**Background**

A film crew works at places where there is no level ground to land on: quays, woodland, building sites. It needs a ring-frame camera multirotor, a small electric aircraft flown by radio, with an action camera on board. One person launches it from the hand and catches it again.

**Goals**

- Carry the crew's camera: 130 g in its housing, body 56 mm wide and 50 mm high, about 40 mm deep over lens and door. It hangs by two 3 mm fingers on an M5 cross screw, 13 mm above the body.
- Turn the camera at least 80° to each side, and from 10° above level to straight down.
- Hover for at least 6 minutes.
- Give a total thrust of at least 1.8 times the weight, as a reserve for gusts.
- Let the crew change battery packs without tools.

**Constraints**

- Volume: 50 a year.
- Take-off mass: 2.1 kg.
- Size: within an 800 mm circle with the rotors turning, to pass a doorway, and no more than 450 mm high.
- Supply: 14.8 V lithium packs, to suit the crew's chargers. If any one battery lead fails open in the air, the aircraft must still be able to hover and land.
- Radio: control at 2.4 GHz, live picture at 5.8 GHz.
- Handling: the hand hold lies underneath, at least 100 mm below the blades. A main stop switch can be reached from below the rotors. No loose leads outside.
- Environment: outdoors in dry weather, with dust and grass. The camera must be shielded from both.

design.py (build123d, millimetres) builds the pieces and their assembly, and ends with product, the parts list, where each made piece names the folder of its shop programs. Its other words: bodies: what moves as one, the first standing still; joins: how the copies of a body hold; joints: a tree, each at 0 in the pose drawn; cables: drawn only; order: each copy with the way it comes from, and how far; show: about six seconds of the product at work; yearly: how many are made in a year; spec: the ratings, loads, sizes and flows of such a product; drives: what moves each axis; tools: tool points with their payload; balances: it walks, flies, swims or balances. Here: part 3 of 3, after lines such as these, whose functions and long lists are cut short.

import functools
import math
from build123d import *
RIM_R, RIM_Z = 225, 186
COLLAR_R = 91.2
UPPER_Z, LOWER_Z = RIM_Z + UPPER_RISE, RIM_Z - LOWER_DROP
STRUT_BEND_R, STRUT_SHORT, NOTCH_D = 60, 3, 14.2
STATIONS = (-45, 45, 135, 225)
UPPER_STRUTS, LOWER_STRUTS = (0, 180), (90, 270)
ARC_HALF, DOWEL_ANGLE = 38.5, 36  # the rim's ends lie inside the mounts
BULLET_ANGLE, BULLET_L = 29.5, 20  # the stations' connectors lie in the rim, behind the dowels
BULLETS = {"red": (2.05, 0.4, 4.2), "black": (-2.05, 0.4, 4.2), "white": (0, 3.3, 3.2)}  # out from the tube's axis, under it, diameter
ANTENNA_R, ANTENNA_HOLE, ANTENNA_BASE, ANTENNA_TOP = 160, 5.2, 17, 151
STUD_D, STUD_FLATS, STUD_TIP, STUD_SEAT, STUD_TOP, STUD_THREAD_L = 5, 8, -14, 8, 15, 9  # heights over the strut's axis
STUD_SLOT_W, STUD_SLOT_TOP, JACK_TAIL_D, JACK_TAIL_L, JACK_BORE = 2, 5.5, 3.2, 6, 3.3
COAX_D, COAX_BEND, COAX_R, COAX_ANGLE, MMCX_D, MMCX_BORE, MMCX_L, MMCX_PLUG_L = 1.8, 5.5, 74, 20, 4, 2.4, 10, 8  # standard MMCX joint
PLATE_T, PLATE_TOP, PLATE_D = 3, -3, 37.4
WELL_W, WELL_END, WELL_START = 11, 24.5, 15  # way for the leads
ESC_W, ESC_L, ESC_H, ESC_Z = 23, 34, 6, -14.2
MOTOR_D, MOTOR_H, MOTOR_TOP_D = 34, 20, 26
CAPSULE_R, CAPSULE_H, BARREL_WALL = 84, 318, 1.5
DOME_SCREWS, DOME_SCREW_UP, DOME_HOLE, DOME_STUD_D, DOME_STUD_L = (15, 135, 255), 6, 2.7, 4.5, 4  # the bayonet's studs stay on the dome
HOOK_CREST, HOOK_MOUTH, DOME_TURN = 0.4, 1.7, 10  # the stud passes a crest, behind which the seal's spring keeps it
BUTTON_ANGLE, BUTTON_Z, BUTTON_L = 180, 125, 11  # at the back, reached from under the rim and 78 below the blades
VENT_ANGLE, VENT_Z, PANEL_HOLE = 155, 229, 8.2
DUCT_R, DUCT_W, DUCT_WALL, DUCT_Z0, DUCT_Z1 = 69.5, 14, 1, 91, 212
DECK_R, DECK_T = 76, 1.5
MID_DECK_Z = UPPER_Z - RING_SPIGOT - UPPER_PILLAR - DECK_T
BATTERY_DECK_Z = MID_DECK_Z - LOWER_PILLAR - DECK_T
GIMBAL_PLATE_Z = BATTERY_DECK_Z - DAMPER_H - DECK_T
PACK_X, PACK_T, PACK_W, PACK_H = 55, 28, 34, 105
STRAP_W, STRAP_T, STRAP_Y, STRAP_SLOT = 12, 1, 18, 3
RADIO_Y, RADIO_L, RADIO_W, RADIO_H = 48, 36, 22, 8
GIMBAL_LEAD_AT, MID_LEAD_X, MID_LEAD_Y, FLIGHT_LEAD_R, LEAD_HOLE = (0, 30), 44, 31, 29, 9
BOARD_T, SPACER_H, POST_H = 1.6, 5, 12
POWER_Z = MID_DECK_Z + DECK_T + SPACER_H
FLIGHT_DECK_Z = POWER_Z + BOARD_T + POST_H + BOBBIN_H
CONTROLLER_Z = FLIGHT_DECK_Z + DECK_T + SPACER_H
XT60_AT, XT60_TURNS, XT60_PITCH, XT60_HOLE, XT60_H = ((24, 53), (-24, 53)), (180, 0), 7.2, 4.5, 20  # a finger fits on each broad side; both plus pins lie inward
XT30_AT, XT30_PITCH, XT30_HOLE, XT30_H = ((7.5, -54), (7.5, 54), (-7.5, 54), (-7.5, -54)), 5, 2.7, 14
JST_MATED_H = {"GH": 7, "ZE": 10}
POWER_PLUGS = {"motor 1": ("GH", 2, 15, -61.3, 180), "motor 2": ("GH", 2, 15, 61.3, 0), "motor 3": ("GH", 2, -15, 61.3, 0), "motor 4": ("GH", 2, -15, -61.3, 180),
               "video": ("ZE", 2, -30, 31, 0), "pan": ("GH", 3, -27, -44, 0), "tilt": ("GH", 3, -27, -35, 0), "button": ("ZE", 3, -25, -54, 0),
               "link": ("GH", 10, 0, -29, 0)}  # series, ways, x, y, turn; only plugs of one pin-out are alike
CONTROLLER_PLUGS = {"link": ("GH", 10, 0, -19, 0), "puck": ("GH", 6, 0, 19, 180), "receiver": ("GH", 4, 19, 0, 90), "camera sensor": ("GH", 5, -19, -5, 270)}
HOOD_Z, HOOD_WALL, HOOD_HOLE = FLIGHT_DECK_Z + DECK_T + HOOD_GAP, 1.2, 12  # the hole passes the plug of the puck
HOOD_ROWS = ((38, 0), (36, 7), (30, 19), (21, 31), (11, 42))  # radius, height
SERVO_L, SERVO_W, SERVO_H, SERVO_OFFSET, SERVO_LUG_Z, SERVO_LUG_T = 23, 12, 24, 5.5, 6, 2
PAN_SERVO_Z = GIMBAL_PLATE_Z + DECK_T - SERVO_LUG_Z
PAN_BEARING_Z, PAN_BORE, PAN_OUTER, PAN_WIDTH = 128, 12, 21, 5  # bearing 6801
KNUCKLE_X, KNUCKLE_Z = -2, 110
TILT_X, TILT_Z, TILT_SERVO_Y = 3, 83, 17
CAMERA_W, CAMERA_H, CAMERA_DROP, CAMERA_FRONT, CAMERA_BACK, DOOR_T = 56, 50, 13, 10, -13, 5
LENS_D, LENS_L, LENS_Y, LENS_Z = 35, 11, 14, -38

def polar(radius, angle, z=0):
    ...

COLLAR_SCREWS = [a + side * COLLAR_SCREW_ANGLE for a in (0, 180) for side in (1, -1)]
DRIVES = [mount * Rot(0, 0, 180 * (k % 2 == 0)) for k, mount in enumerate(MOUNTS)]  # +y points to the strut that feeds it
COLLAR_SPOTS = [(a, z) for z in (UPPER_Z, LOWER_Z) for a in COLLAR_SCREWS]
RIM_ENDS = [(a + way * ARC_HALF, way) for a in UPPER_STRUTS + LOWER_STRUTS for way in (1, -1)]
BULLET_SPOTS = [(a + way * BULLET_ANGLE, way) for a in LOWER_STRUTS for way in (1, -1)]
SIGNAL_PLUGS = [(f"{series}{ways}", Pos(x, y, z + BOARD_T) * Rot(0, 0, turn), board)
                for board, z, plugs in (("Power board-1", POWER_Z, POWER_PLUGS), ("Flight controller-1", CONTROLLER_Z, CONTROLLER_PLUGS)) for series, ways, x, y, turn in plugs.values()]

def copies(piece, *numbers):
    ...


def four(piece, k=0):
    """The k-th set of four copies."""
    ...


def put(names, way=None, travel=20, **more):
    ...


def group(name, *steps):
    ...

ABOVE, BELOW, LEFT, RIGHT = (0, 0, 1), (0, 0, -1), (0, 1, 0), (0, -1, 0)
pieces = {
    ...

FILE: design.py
    "Pan bearing outer": {"bought": "BEARING 6801"},
    "Pan bearing inner": {"bought": "BEARING 6801"},
    "Rim dowel": {"bought": "ISO2338 3x20"},
    "Mount insert": {"bought": "INSERT M2.5x4"},
    "Gimbal insert": {"bought": "INSERT M3x4"},
    "Hub insert": {"bought": "INSERT M5x5"},
    "Dome screw": {"bought": "ISO7380 M2.5x6", "finish": "stainless steel"},
    "Collar screw": {"bought": "ISO7380 M3x12"},
    "Collar washer": {"bought": "NYLON M3"},
    "Tray screw": {"bought": "TAPPING 2.9x9.5"},
    "Tilt servo screw": {"bought": "TAPPING 2.2x6.5"},
    "Horn screw": {"bought": "TAPPING 2.2x6.5"},
    "Spline screw": {"bought": "ISO4762 M2x6"},
    "Stack screw": {"bought": "ISO4762 M3x10"},
    "Spindle screw": {"bought": "ISO4762 M3x10"},
    "Pan servo screw": {"bought": "ISO4762 M2x6"},
    "Motor screw": {"bought": "ISO7380 M3x6"},
    "Housing screw": {"bought": "ISO7380 M3x5"},
    "Pillar screw": {"bought": "ISO7380 M3x8"},
    "Hood screw": {"bought": "ISO7380 M3x8"},
    "Controller screw": {"bought": "ISO7380 M3x10"},
    "Board screw": {"bought": "ISO7380 M3x12"},
    "Pan servo nut": {"bought": "ISO4032 M2"},
    "Isolator nut": {"bought": "ISO4032 M3"},  # runs on freely, so it doesn't twist the isolator's waist; held by threadlocker
    "Panel nut": {"bought": "ISO4035 M8x1"},
}

PROPELLERS = ["Propeller CCW-1", "Propeller CW-1", "Propeller CCW-2", "Propeller CW-2"]
BELLS, SPINNERS, COILS = [[f"{piece} {hand}-{n}" for n in (1, 2) for hand in ("RH", "LH")] for piece in ("Motor bell", "Spinner", "Locking insert")]
STRUTS = ["Upper strut-1", "Upper strut-2", "Lower strut-1", "Lower strut-2"]
CONNECTORS = [(f"{kind} connector-{sum(other == kind for other, _, _ in SIGNAL_PLUGS[:k + 1])}", board) for k, (kind, _, board) in enumerate(SIGNAL_PLUGS)]
CAMERA_PARTS = ["Camera-1", "Camera door-1", "Camera lens-1"]

# Screws in metal threads and the plain nuts take medium threadlocker; the tilt pin and the dome screws have a nylon patch, and the spinners their locking inserts.
# The mounts' halves are split clamps on the rim's ends, held by their screws and dowels.
joins = [
    # TIG welds
    *[[bow, f"{piece}-{k + 1}", "weld"] for k, bow in enumerate(STRUTS) for piece in ("Rim arc", "Half collar")],
    ["Half collar-1", "Half collar-2", "weld"], ["Half collar-3", "Half collar-4", "weld"],
    # Epoxy
    *[["Barrel-1", name, "glue"] for name in ("Upper ring-1", "Lower ring-1", "Wire duct-1", "Wire duct-2")],
    ["Pan bearing outer-1", "Pan housing-1", "glue"],
    *[[f"Coax socket-{n}", "Upper ring-1", "glue"] for n in (1, 2)],
    ["Transmitter heat sink-1", "Video transmitter-1", "glue"],  # filled to conduct heat
    # Sealant; the mouth of each sleeve and grommet is stopped with putty that doesn't set, so a lead can be drawn through
    *[[f"{piece}-{n}", ring, "glue"] for piece, ring in (("Grommet", "Upper ring-1"), ("Lead sleeve", "Lower ring-1")) for n in (1, 2)],
    # Adhesive pads
    ["Positioning puck-1", "Hood-1", "glue"], ["Receiver-1", "Battery deck-1", "glue"], ["Video transmitter-1", "Battery deck-1", "glue"],
    ["Camera sensor-1", "Camera door-1", "glue"],
    *[[f"Battery pad-{n}", f"Battery tray-{n}", "glue"] for n in (1, 2)],
    *[[f"Tray liner-{k + 1}", f"Battery tray-{k // 2 + 1}", "glue"] for k in range(4)],
    *[[f"Controller pad-{n}", f"{piece}-{n}", "glue"] for n in range(1, 5) for piece in ("Motor plate", "Speed controller")],
    ["Dome seal-1", "Upper ring-1", "glue"], ["Dome seal-2", "Lower ring-1", "glue"],
    # Each dome's studs click over the crests of their hooks
    *[[f"Dome stud-{n}", "Upper ring-1" if n < 4 else "Lower ring-1", "snap"] for n in range(1, 7)],
    *[[f"Safety tie-{tie}", f"Gimbal damper-{k + 1}", "tie"] for k, tie in enumerate((1, 2, 2, 1))],
    *[[f"Antenna jack-{n}", f"Antenna stud-{n}", "solder"] for n in (1, 2)],
    # The horns are tight on their splines
    *[[f"Servo horn-{n}", f"Servo output-{n}", "press"] for n in (1, 2)],
    # The straps close by hook and loop
    *[[f"Battery strap-{n}", held, "tie"] for n in (1, 2) for held in (f"Battery-{n}", "Battery deck-1")],
    # Knurled inserts are melted in
    *[[insert, f"Mount bottom-{k + 1}", "press"] for k in range(4) for insert in four("Mount insert", k)],
    ["Gimbal insert-1", "Pan housing-1", "press"], ["Gimbal insert-2", "Pan housing-1", "press"], ["Gimbal insert-3", "Pan fork-1", "press"], ["Hub insert-1", "Tilt hub-1", "press"],
    # The bush's flange is also trapped between its cheek and the hub
    ["Idler bush-1", "Tilt arm-1", "press"],
    *[[nut, deck, "press"] for k, deck in enumerate(("Flight deck-1", "Mid deck-1")) for nut in four("Deck nut", k)],
    *[[f"Rivet nut-{k + 1}", f"Half collar-{collar}", "crimp"] for k, collar in enumerate((1, 1, 2, 2, 3, 4, 4, 3))],
    # Only a connector's header is soldered; its plug latches in and comes out
    *[[name, board, "solder"] for name, board in CONNECTORS],
    *[[f"{kind} socket-{n + 1}", "Power board-1", "solder"] for kind, count in (("XT60", 2), ("XT30", 4)) for n in range(count)],
    # The plugs hold by their sprung pins and are pulled by hand
    *[[f"{kind} plug-{n + 1}", f"{kind} socket-{n + 1}", "press"] for kind, count in (("XT60", 2), ("XT30", 4), ("Coax", 2)) for n in range(count)],
]


def half_frame(name, first, angles, way):
    """A collar, two struts and two rim arcs, welded in a jig and coated; then the rivet nuts are set."""
    return group(name, put(f"Half collar-{first}"), put(f"Half collar-{first + 1}", polar(1, angles[1])),
                 *[put(STRUTS[first - 1 + k], polar(1, a)) for k, a in enumerate(angles)], put(copies("Rim arc", first, first + 1), way),
                 *[put(f"Rivet nut-{2 * first - 1 + k}", polar(-1, a), 10) for k, a in enumerate(COLLAR_SCREWS)])


def station(k):
    """Motor and speed controller are wired on the bench as one drive, which plugs into the rim and comes off whole."""
    n = k + 1
    return [
        group(f"cradle {n}", put(f"Mount bottom-{n}"), put(four("Mount insert", k), ABOVE)),
        group(f"drive {n}", put(f"Motor plate-{n}"), put([f"Motor base-{n}", f"Motor stator-{n}", *copies("Motor bearing", 2 * n - 1, 2 * n), BELLS[k]], ABOVE),
              put(four("Motor screw", k), BELOW), put(f"Mount top-{n}", ABOVE, 55), put(four("Plate screw", k), ABOVE),
              put(f"Controller pad-{n}", BELOW), put([f"Speed controller-{n}", f"Controller heat sink-{n}"], BELOW)),
        *[put(f"Rim dowel-{2 * k + j + 1}", polar(1, STATIONS[k] + way * (45 - DOWEL_ANGLE)), 25) for j, way in enumerate((1, -1))],
        put(f"@drive {n}", ABOVE, 40), put(f"@cradle {n}", BELOW, 30), put(four("Clamp screw", k), ABOVE),
    ]


def bayonet_dome(name, first, way, travel):
    """A dome gets its three studs on the bench, and is then set on its seal and turned home."""
    studs = [put(f"Dome {piece}-{first + k}", polar(side, a), 10) for k, a in enumerate(DOME_SCREWS) for piece, side in (("stud", -1), ("washer", 1), ("screw", 1))]
    return [group(name.lower(), put(f"{name}-1"), *studs), put(f"@{name.lower()}", way, travel, turn={"at": [0, 0, 0], "axis": list(way), "angle": DOME_TURN})]


order = [
    half_frame("upper frame", 1, UPPER_STRUTS, BELOW),
    half_frame("lower frame", 3, LOWER_STRUTS, ABOVE),
    put("Barrel-1"), put("Upper ring-1", ABOVE), put("Lower ring-1", BELOW),
    put("@upper frame", ABOVE, 110), put("@lower frame", BELOW, 120),
    *[put(f"Collar {piece}-{k + 1}", polar(-1, a), 15) for k, (a, _) in enumerate(COLLAR_SPOTS) for piece in ("washer", "screw")],
    *[put(f"Grommet-{k + 1}", polar(-1, a), 25) for k, a in enumerate(UPPER_STRUTS)],
    put(copies("Lead sleeve", 1, 2), in_place="threaded"),
    *[put(f"Station connector-{k + 1}", ABOVE, turn={"at": [0, 0, 0], "axis": [0, 0, way], "angle": 45 - BULLET_ANGLE}) for k, (_, way) in enumerate(BULLET_SPOTS)],
    *[put(f"Rim liner-{k + 1}", polar(way, a + 90), 12) for k, (a, way) in enumerate(RIM_ENDS)],
    *[put(f"Wire duct-{k + 1}", polar(-1, a)) for k, a in enumerate(LOWER_STRUTS)],
    put("Vent-1", polar(1, VENT_ANGLE)), put("Panel nut-2", polar(-1, VENT_ANGLE), 12),
    put(copies("Antenna saddle", 1, 2), ABOVE),
    *[step for n in (1, 2) for step in (group(f"antenna foot {n}", put(f"Antenna stud-{n}"), put(f"Antenna jack-{n}", ABOVE)), put(f"@antenna foot {n}", ABOVE, 30))],
    put(copies("Antenna nut", 1, 2), BELOW, 10),
    *[put(f"Coax socket-{k + 1}", polar(-1, a + COAX_ANGLE + 90), 10) for k, a in enumerate(UPPER_STRUTS)],
    *[step for k in range(4) for step in station(k)],

    group("pan fork", put("Pan fork-1"), put("Gimbal insert-3", ABOVE)),
    group("tilt hub", put("Tilt hub-1"), put("Hub insert-1", LEFT), put("Servo horn-2", LEFT), put(copies("Horn screw", 1, 2), LEFT)),
    group("tilt unit", put("Tilt arm-1"), put("Idler bush-1", LEFT, 8), put("@tilt hub", BELOW, 25), put(["Servo case-2", "Servo output-2"], LEFT),
          put(copies("Tilt servo screw", 1, 2), LEFT), put("Spline screw-1", RIGHT, 40), put(CAMERA_PARTS, BELOW, 25), put("Tilt pin-1", RIGHT, 30), put("Camera sensor-1", (-1, 0, 0))),
    group("pan drive", put("Gimbal plate-1"), put("Deck grommet-1", ABOVE, 5), put(["Servo case-1", "Servo output-1"], ABOVE), put(copies("Pan servo screw", 1, 2), ABOVE), put(copies("Pan servo nut", 1, 2), BELOW, 2)),
    group("gimbal", put("Pan housing-1"), put(copies("Gimbal insert", 1, 2), ABOVE), put(["Pan bearing outer-1", "Pan bearing inner-1"], ABOVE),
          put("Pan spindle-1", ABOVE, 25), put("@pan fork", BELOW), put("Spindle screw-1", ABOVE, 30), put("Servo horn-1", ABOVE), put("@pan drive", ABOVE), put(copies("Housing screw", 1, 2), ABOVE),
          put("@tilt unit", BELOW), put("Thumb nut-1", RIGHT), put("Thumb screw-1", LEFT, 25)),
    group("power board", put("Power board-1"), put([name for name, board in CONNECTORS if board == "Power board-1"] + copies("XT60 socket", 1, 2) + four("XT30 socket"), ABOVE)),
    group("flight controller", put("Flight controller-1"), put([name for name, board in CONNECTORS if board == "Flight controller-1"], ABOVE)),
    group("flight deck", put("Flight deck-1"), put(four("Deck nut"), BELOW),
          put(four("Board spacer", 1), ABOVE), put("@flight controller", ABOVE), put(four("Controller screw"), ABOVE)),
    group("mid deck", put("Mid deck-1"), put(four("Deck nut", 1), BELOW), put(copies("Deck grommet", 3, 4, 5, 6), ABOVE, 5),
          put(four("Board screw"), BELOW), put(four("Board spacer"), ABOVE), put("@power board", ABOVE), put(four("Board post"), ABOVE),
          put(four("Isolator"), ABOVE), put("@flight deck", ABOVE), put(four("Isolator nut"), ABOVE)),
    *[group(f"tray {n}", put(f"Battery tray-{n}"), put(f"Battery pad-{n}", ABOVE, 70), put(copies("Tray liner", 2 * n - 1, 2 * n), ABOVE, 60)) for n in (1, 2)],
    # The hood goes on last, when every lead of the stack is in its plug
    group("stack", put("Battery deck-1"), put("Deck grommet-2", ABOVE, 5), put(["Receiver-1", "Video transmitter-1"], ABOVE), put("Transmitter heat sink-1", ABOVE),
          put(four("Lower pillar"), ABOVE), put(four("Pillar screw"), BELOW), put("@mid deck", ABOVE), put(four("Upper pillar"), ABOVE), put(four("Hood pillar"), ABOVE),
          put("@tray 1", polar(1, 0), 50), put("@tray 2", polar(1, 180), 50), put(four("Tray screw"), BELOW),
          put(four("Gimbal damper"), BELOW, 5), put("@gimbal", BELOW, 30), put(copies("Safety tie", 1, 2), in_place="tied"),
          put("Hood-1", ABOVE, 30), put(four("Hood screw"), ABOVE), put("Positioning puck-1", ABOVE)),
    # The leads between frame and stack all plug in at the capsule's mouth
    put("@stack", BELOW, 230), put(four("Stack screw"), ABOVE, 35), put(four("XT30 plug"), ABOVE, 50),
    *[put(f"Coax plug-{k + 1}", polar(1, a + COAX_ANGLE + 90), 5) for k, a in enumerate(UPPER_STRUTS)],
    put("Arming button-1", polar(1, BUTTON_ANGLE)), put("Panel nut-1", polar(-1, BUTTON_ANGLE), 12),
    put(copies("Whip", 1, 2), ABOVE), put("Dome seal-1", ABOVE, 60), put("Dome seal-2", BELOW, 80),
    put(copies("Battery", 1, 2), ABOVE, 120), put(copies("Battery strap", 1, 2), in_place="tied"), put(copies("XT60 plug", 1, 2), ABOVE, 50),
    *bayonet_dome("Upper dome", 1, ABOVE, 50), *bayonet_dome("Lower dome", 4, BELOW, 80),
    put(PROPELLERS, ABOVE, 25),
    *[step for k in range(4) for step in (group(f"spinner {k + 1}", put(SPINNERS[k]), put(COILS[k], BELOW)), put(f"@spinner {k + 1}", ABOVE))],
]


def bends(radius, *points, body="frame"):
    """Points and headings along straight runs whose corners are rounded."""
    points = [Vector(p) for p in points]
    headings = [(b - a).normalized() for a, b in zip(points, points[1:])]
    way = [(body, points[0], headings[0])]
    for corner, before, after in zip(points[1:], headings, headings[1:]):
        half = math.radians(before.get_angle(after)) / 2
        reach, rise = radius * math.tan(half), radius / math.cos(half) - radius
        way += [(body, corner - before * reach, before), (body, corner + (after - before).normalized() * rise, (before + after).normalized()), (body, corner + after * reach, after)]
    return [*way, (body, points[-1], headings[-1])]


def moved(place, way):
    turn = Rot(*place.orientation)
    return [(body, (place * Pos(at)).position, (turn * Pos(heading)).position) for body, at, heading in way]


def lead(d, colour, way):
    way = [spot for k, spot in enumerate(way) if k == 0 or (spot[1] - way[k - 1][1]).length > 0.3]
    return {"d": d, "finish": f"{colour} rubber", "through": [[body, [round(v, 2) for v in at], [round(v, 3) for v in heading]] for body, at, heading in way]}


POWER_TOP, CONTROLLER_TOP = POWER_Z + BOARD_T, CONTROLLER_Z + BOARD_T
RADIO_Z = BATTERY_DECK_Z + DECK_T + RADIO_H / 2
DUCT_LEAD_R, SIGNAL_D, SIGNAL_BEND = DUCT_R + 3.75, 1.5, 4.6
SERVO_BACK = TILT_SERVO_Y + SERVO_H


def motor_feed(k, d, colour, plug, arch, out, aside, sink):
    """From a plug on the power board down the duct, out through a lower strut and along the rim to a station's connector; and the speed controller's lead from there."""
    strut_angle = LOWER_STRUTS[STATIONS[k] % 360 > 180]
    side = 1 if (STATIONS[k] - strut_angle) % 360 == 45 else -1
    place, y, rim = Rot(0, 0, strut_angle), side * aside, RIM_R + out
    start = (place.inverse() * Pos(plug)).position
    elbow = STRUT_BEND_R + out
    way = bends(7, start, (start.X, start.Y, arch), (DUCT_LEAD_R - out, y, arch), (DUCT_LEAD_R - out, y, LOWER_Z - out), (COLLAR_R + 10, y, LOWER_Z - out))
    way += bends(elbow, (rim - elbow - 20, y, LOWER_Z - out), (rim, y, LOWER_Z - out), (rim, y, RIM_Z - 20))
    way += bends(7, (rim, y, RIM_Z - 12), (rim, y, RIM_Z + 4 - sink), (rim - 0.3, side * 14, RIM_Z + 4 - sink))[1:-1]

    def in_rim(angle, radius, rise):
        return "frame", polar(radius, side * angle, RIM_Z + rise), polar(side, side * angle + 90)

    bullet_out, bullet_sink, _ = BULLETS[colour]
    near, far = [in_rim(BULLET_ANGLE + end * math.degrees(BULLET_L / 2 / RIM_R), RIM_R + bullet_out, -bullet_sink) for end in (-1, 1)]
    way += [in_rim(8, rim, 3.5 - sink), in_rim(16, rim, 3 - sink), near]
    x = (out - 1.4) * (1 if k % 2 else -1)
    last = bends(3 * d + 0.1, (x, 28, -sink), (x, ESC_L / 2 + 6, -sink), (x, ESC_L / 2, -sink - 6))[1:]
    return [lead(d, colour, moved(place, way)), lead(d, colour, moved(place, [far, in_rim(DOWEL_ANGLE, rim, -sink)]) + moved(DRIVES[k], last))]


def phase_lead(drive, x):
    """From the motor's foot round the edge of its plate to the speed controller."""
    high, low, turn = PLATE_TOP + 1.8, ESC_Z + 2, 2 - WELL_END
    return lead(1.8, "black", moved(drive, bends(5.45, (x, 0.5 - MOTOR_D / 2, high), (x, turn, high), (x, turn, low), (x, -ESC_L / 2, low))))


def plug_arch(plugs, name, top, rise=SIGNAL_BEND + 0.2):
    """The last two corners of a lead that drops into a signal plug."""
    series, _, x, y, _ = plugs[name]
    return (x, y, top + JST_MATED_H[series] + rise), (x, y, top + JST_MATED_H[series])


def up_to_controller(name, x, y):
    """From under the flight deck, through its slot at x, y and over into a plug."""
    over, plug = plug_arch(CONTROLLER_PLUGS, name, CONTROLLER_TOP)
    return (x, y, FLIGHT_DECK_Z - 4.6), (x, y, over[2]), over, plug


def up_to_power_board(name, x, y):
    """From the battery deck, through the mid deck at x, y and over into a plug."""
    over, plug = plug_arch(POWER_PLUGS, name, POWER_TOP)
    return (x, y, MID_DECK_Z - 25), (x, y, over[2]), over, plug


def servo_lead(way):
    """Pulse, plus and minus lie side by side."""
    return [lead(0.8, colour, moved(Pos(aside, -aside, 0), way)) for colour, aside in (("orange", -0.7), ("red", 0), ("brown", 0.7))]


def pan_loop(offset):
    """Up the back of the tilt servo, round a free loop behind the fork, and up through the grommet: 93 long, where full pan needs 66."""
    x, y, back = GIMBAL_LEAD_AT[0] + offset, GIMBAL_LEAD_AT[1], SERVO_BACK + offset
    way = bends(SIGNAL_BEND, (TILT_X, back, TILT_Z + 19), (TILT_X, back, KNUCKLE_Z + 6), (TILT_X - 8, back, KNUCKLE_Z + 6), body="pan link")
    return way + [("pan link", Vector(-24, 26 + offset, KNUCKLE_Z + 9), Vector(-0.5, -0.85, 0.15)), ("frame", Vector(-24, 24 + offset, GIMBAL_PLATE_Z - 8), Vector(0.9, 0.4, 0.1)),
                  *bends(SIGNAL_BEND, (x - 8, y, GIMBAL_PLATE_Z - 6), (x, y, GIMBAL_PLATE_Z - 6), (x, y, BATTERY_DECK_Z + 3))]


def tilt_loop(offset, *start):
    """From the camera round the tilt axis to the back of its servo."""
    y = SERVO_BACK + 2 + offset
    return bends(SIGNAL_BEND, *start, (TILT_X - 4, y, TILT_Z - 22), (TILT_X - 4, y, TILT_Z - 12), body="camera") + [("pan link", Vector(TILT_X, y, TILT_Z + 10), Vector(0, 0, 1))]


def battery_lead(side, pin):
    x, y = XT60_AT[side < 0]
    x, z, end = x - side * pin * XT60_PITCH / 2, POWER_TOP + XT60_H, side * (PACK_X - STRAP_W / 2 - 3.8 - 1.8 * pin)
    return lead(3.2, "red" if pin > 0 else "black", bends(9.7, (x, y, z), (x, y, z + 9.8), (end, PACK_W / 2 + 11, z + 9.8), (end, PACK_W / 2, z + 9.8)))


def coax(angle):
    """From an antenna's jack along the strut to its socket on the upper ring; and from the plug there down to the radio."""
    def at_joint(along):
        return polar(COAX_R, COAX_ANGLE, UPPER_Z) + polar(along, COAX_ANGLE + 90)

    plug, x, y = MMCX_L / 2 + MMCX_PLUG_L, MID_LEAD_X, MID_LEAD_Y - 2.2
    outer = bends(COAX_BEND, (ANTENNA_R, 0, UPPER_Z + STUD_TOP - JACK_TAIL_L), (ANTENNA_R, 0, UPPER_Z), (COAX_R - 0.5, 0, UPPER_Z), at_joint(-MMCX_L / 2 - 6), at_joint(-MMCX_L / 2))
    inner = bends(COAX_BEND, at_joint(plug), at_joint(plug + 7.5), (x, y, POWER_TOP + 8), (x, y, MID_DECK_Z - 25), (RADIO_L / 2 + 14, RADIO_Y, RADIO_Z), (RADIO_L / 2, RADIO_Y, RADIO_Z))
    return [lead(COAX_D, "black", moved(Rot(0, 0, angle), way)) for way in (outer, inner)]


# Rails
#   14.8 V, 24 A in hover and 81 A peak: two flight packs of 135 A each, which have no cut-off that could open in the air; 14 AWG leads and XT60 plugs.
#       Each pack has its own bank of six MOSFETs on the power board, and only behind these do they join and pass the shunts.
#       The banks don't switch on while a pack is missing or the two differ by more than 0.65 V. Once on they stay on, so packs are changed with the button released.
#       Each speed controller (30 A) is set to limit at 20 A, as a full pack would drive 24 A. It hangs on an XT30 plug, an 18 AWG silicone pair and its station's connector,
#       which is drawn out of the rim's end once the XT30 is pulled. The motor's three 20 AWG leads are soldered to the controller on the bench.
#       The video transmitter takes 0.3 A through a 1 A fuse and the "video" plug, and gives the camera its 5 V in the camera's lead.
#   5 V, 2.5 A, servo converter: the pan and tilt servos (1 A stalled each), on three-core leads with their pulses.
#   5 V, 2.5 A, flight converter: the button's lamp, and by the ten-way link the flight controller, the receiver and the positioning puck.
#       Link and USB each enter the flight controller through a diode, so USB never feeds the power board.
#   3.3 V, 0.6 A, regulator on the flight controller: processor, gyro, barometer and the camera's sensor (I2C).
# Plugs
#   A lead fits only sockets of its own pin-out. The video supply and the button, which carry the packs' voltage, have ZE plugs; the 3.3 V sensor's four cores end in
#   the only five-way plug; the USB socket is an SH. A plug's housing goes on once its lead is through the grommets or the barrel.
# Signals
#   The latching button on the barrel is main switch and stop: released, it opens both banks, and all six drives and every rail are dead. Its lamp is lit only while they are live.
#   The flight controller wakes disarmed, wherever the button was left; the pilot starts and kills the rotors from a distance, by the radio.
#   The receiver's link runs both ways: it takes the packs' voltage and the charge used to the pilot's alarm. A low battery or a lost link starts a landing.
#   The four throttle pulses and two servo pulses come down the link; each throttle goes on as a twisted pair beside its power pair.
#   The motors have no brakes or encoders, and the servos' potentiometers are inside them.
cables = [
    *[battery_lead(side, pin) for side in (1, -1) for pin in (1, -1)],
    *[run for k, (x, y) in enumerate(XT30_AT) for pin, colour in ((1, "red"), (-1, "black"))
      for run in motor_feed(k, 2.3, colour, (x + pin * XT30_PITCH / 2, y, POWER_TOP + XT30_H), POWER_TOP + XT30_H + 8.6 - 1.2 * pin, 1.2 * pin, 1.2, 2.9)],
    *[run for k in range(4) for run in motor_feed(k, 1.2, "white", plug_arch(POWER_PLUGS, f"motor {k + 1}", POWER_TOP)[1], POWER_TOP + JST_MATED_H["GH"] + 8, 0, 2.7, 4.4)],
    *[phase_lead(drive, x) for drive in DRIVES for x in (-2, 0, 2)],
    *[run for angle in UPPER_STRUTS for run in coax(angle)],
    # Link, puck, receiver, arming button, video supply: each grey or red lead holds as many cores as its plug has ways
    lead(1.2, "grey", bends(SIGNAL_BEND, plug_arch(POWER_PLUGS, "link", POWER_TOP)[1], *up_to_controller("link", 0, -FLIGHT_LEAD_R)[1:])),
    # The puck's lead hangs in a free loop under the hood, so that it doesn't tie the flight deck to it
    lead(2, "grey", bends(6.5, (0, 0, HOOD_Z + HOOD_ROWS[-1][1]), (0, 0, HOOD_Z + 28), (-15, -4, HOOD_Z + 24), (-15, 14, HOOD_Z + 21), *plug_arch(CONTROLLER_PLUGS, "puck", CONTROLLER_TOP, 8))),
    lead(SIGNAL_D, "grey", bends(SIGNAL_BEND, (RADIO_L / 2, -RADIO_Y, RADIO_Z), (RADIO_L / 2 + 12, -RADIO_Y, RADIO_Z), (MID_LEAD_X, -MID_LEAD_Y, RADIO_Z + 20),
                                 (MID_LEAD_X, -MID_LEAD_Y, FLIGHT_DECK_Z - 4.6), *up_to_controller("receiver", FLIGHT_LEAD_R, 0))),
    lead(SIGNAL_D, "grey", bends(SIGNAL_BEND, polar(CAPSULE_R - BUTTON_L, BUTTON_ANGLE, BUTTON_Z), polar(CAPSULE_R - BUTTON_L - 7, BUTTON_ANGLE, BUTTON_Z), polar(DECK_R + 4.5, BUTTON_ANGLE + 23, BUTTON_Z + 4),
                                 polar(DECK_R + 4.5, BUTTON_ANGLE + 23, POWER_TOP + JST_MATED_H["ZE"] + SIGNAL_BEND + 0.2), *plug_arch(POWER_PLUGS, "button", POWER_TOP))),
    lead(SIGNAL_D, "red", bends(SIGNAL_BEND, (-RADIO_L / 2, RADIO_Y + 4, RADIO_Z), (-RADIO_L / 2 - 14, RADIO_Y + 4, RADIO_Z), *up_to_power_board("video", -MID_LEAD_X, MID_LEAD_Y))),
    # Pan servo, tilt servo, camera, camera sensor
    *servo_lead(bends(SIGNAL_BEND, (SERVO_L / 2 - SERVO_OFFSET, 0, PAN_SERVO_Z + SERVO_H - 3), (16, 0, PAN_SERVO_Z + SERVO_H - 3), (16, -20, RADIO_Z + 12),
                      *up_to_power_board("pan", -MID_LEAD_X, -MID_LEAD_Y - 1.8))),
    *servo_lead([("pan link", Vector(TILT_X, SERVO_BACK - 2, TILT_Z + SERVO_OFFSET + SERVO_L / 2), Vector(0, 0, 1))] + pan_loop(-2)
                + bends(SIGNAL_BEND, (-2, GIMBAL_LEAD_AT[1], RADIO_Z + 2), (-2, GIMBAL_LEAD_AT[1], RADIO_Z + 14), (-25, -22, RADIO_Z + 20), *up_to_power_board("tilt", 2 - MID_LEAD_X, 1 - MID_LEAD_Y))),
    lead(SIGNAL_D, "grey", tilt_loop(0, (TILT_X - 4, CAMERA_W / 2, TILT_Z - 22)) + pan_loop(2)
         + bends(SIGNAL_BEND, (2, GIMBAL_LEAD_AT[1], RADIO_Z + 2), (2, GIMBAL_LEAD_AT[1], RADIO_Z + 12), (-30, GIMBAL_LEAD_AT[1] + 2, RADIO_Z + 12), (-30, RADIO_Y - 5, RADIO_Z), (-RADIO_L / 2, RADIO_Y - 5, RADIO_Z))),
    lead(SIGNAL_D, "grey", tilt_loop(2, (TILT_X - 19.5, 17.5, TILT_Z - 30), (TILT_X - 19.5, 32, TILT_Z - 30)) + pan_loop(0)
         + bends(SIGNAL_BEND, (0, GIMBAL_LEAD_AT[1], RADIO_Z + 2), (0, GIMBAL_LEAD_AT[1], RADIO_Z + 20), (-28, -24, RADIO_Z + 25), (-MID_LEAD_X - 2, 1 - MID_LEAD_Y, MID_DECK_Z - 22),
                 (-MID_LEAD_X - 2, 1 - MID_LEAD_Y, FLIGHT_DECK_Z - 4.6), *up_to_controller("camera sensor", -FLIGHT_LEAD_R, -5))),
]

product = {
    "name": "Ring-frame camera multirotor",
    "yearly": 50,
    "pieces": pieces,
    "bodies": {
        "frame": [],
        **{f"rotor {k + 1}": [BELLS[k], PROPELLERS[k], SPINNERS[k], COILS[k]] for k in range(4)},
        "pan link": ["Servo output-1", "Servo horn-1", "Pan spindle-1", "Pan bearing inner-1", "Spindle screw-1", "Pan fork-1", "Gimbal insert-3", "Thumb screw-1", "Thumb nut-1",
                     "Tilt arm-1", "Idler bush-1", "Servo case-2", *copies("Tilt servo screw", 1, 2)],
        "camera": ["Servo output-2", "Servo horn-2", "Spline screw-1", *copies("Horn screw", 1, 2), "Tilt hub-1", "Hub insert-1", "Tilt pin-1", *CAMERA_PARTS, "Camera sensor-1"],
    },
    "joins": joins,
    "joints": [
        *[{"name": f"rotor {k + 1}", "type": "hinge", "on": "frame", "moves": f"rotor {k + 1}", "at": list(polar(RIM_R, a, RIM_Z)), "axis": [0, 0, (-1) ** k]} for k, a in enumerate(STATIONS)],
        {"name": "pan", "type": "hinge", "on": "frame", "moves": "pan link", "at": [0, 0, PAN_BEARING_Z + PAN_WIDTH / 2], "axis": [0, 0, 1], "range": [-90, 90]},
        {"name": "tilt", "type": "hinge", "on": "pan link", "moves": "camera", "at": [TILT_X, 0, TILT_Z], "axis": [0, 1, 0], "range": [-15, 90]},
    ],
    "drives": [
        # Direct drive at 0.0154 N m/A: 14 A for good; hover takes 0.14 N m at 4,550 rpm, and 20 A give 6,700 rpm and 12.5 N of thrust
        *[{"joint": f"rotor {n}", "by": [f"Motor base-{n}", BELLS[n - 1]], "rated": 0.21, "peak": 0.3, "speed": 40200} for n in range(1, 5)],
        *[{"joint": joint, "by": [f"Servo case-{n}", f"Servo output-{n}"], "rated": 0.1, "peak": 0.3, "speed": 300} for n, joint in ((1, "pan"), (2, "tilt"))],
    ],
    "tools": [{"on": "Tilt hub-1", "at": [TILT_X + CAMERA_FRONT + LENS_L, LENS_Y, TILT_Z + LENS_Z], "payload_kg": 0}],
    "balances": True,  # it flies; it has no legs, and is launched and caught by its lower dome, with the arm well under the rim
    "cables": cables,
    "order": order,
    "show": [{"move": {**{f"rotor {n}": 450 * (k + 1) for n in range(1, 5)}, "pan": pan, "tilt": tilt}, "seconds": 1.5, "steady": True}
             for k, (pan, tilt) in enumerate(((-70, 20), (0, 85), (70, 30), (0, 0)))],
    "spec": {"grams": 2100, "volts": 14.8},
}
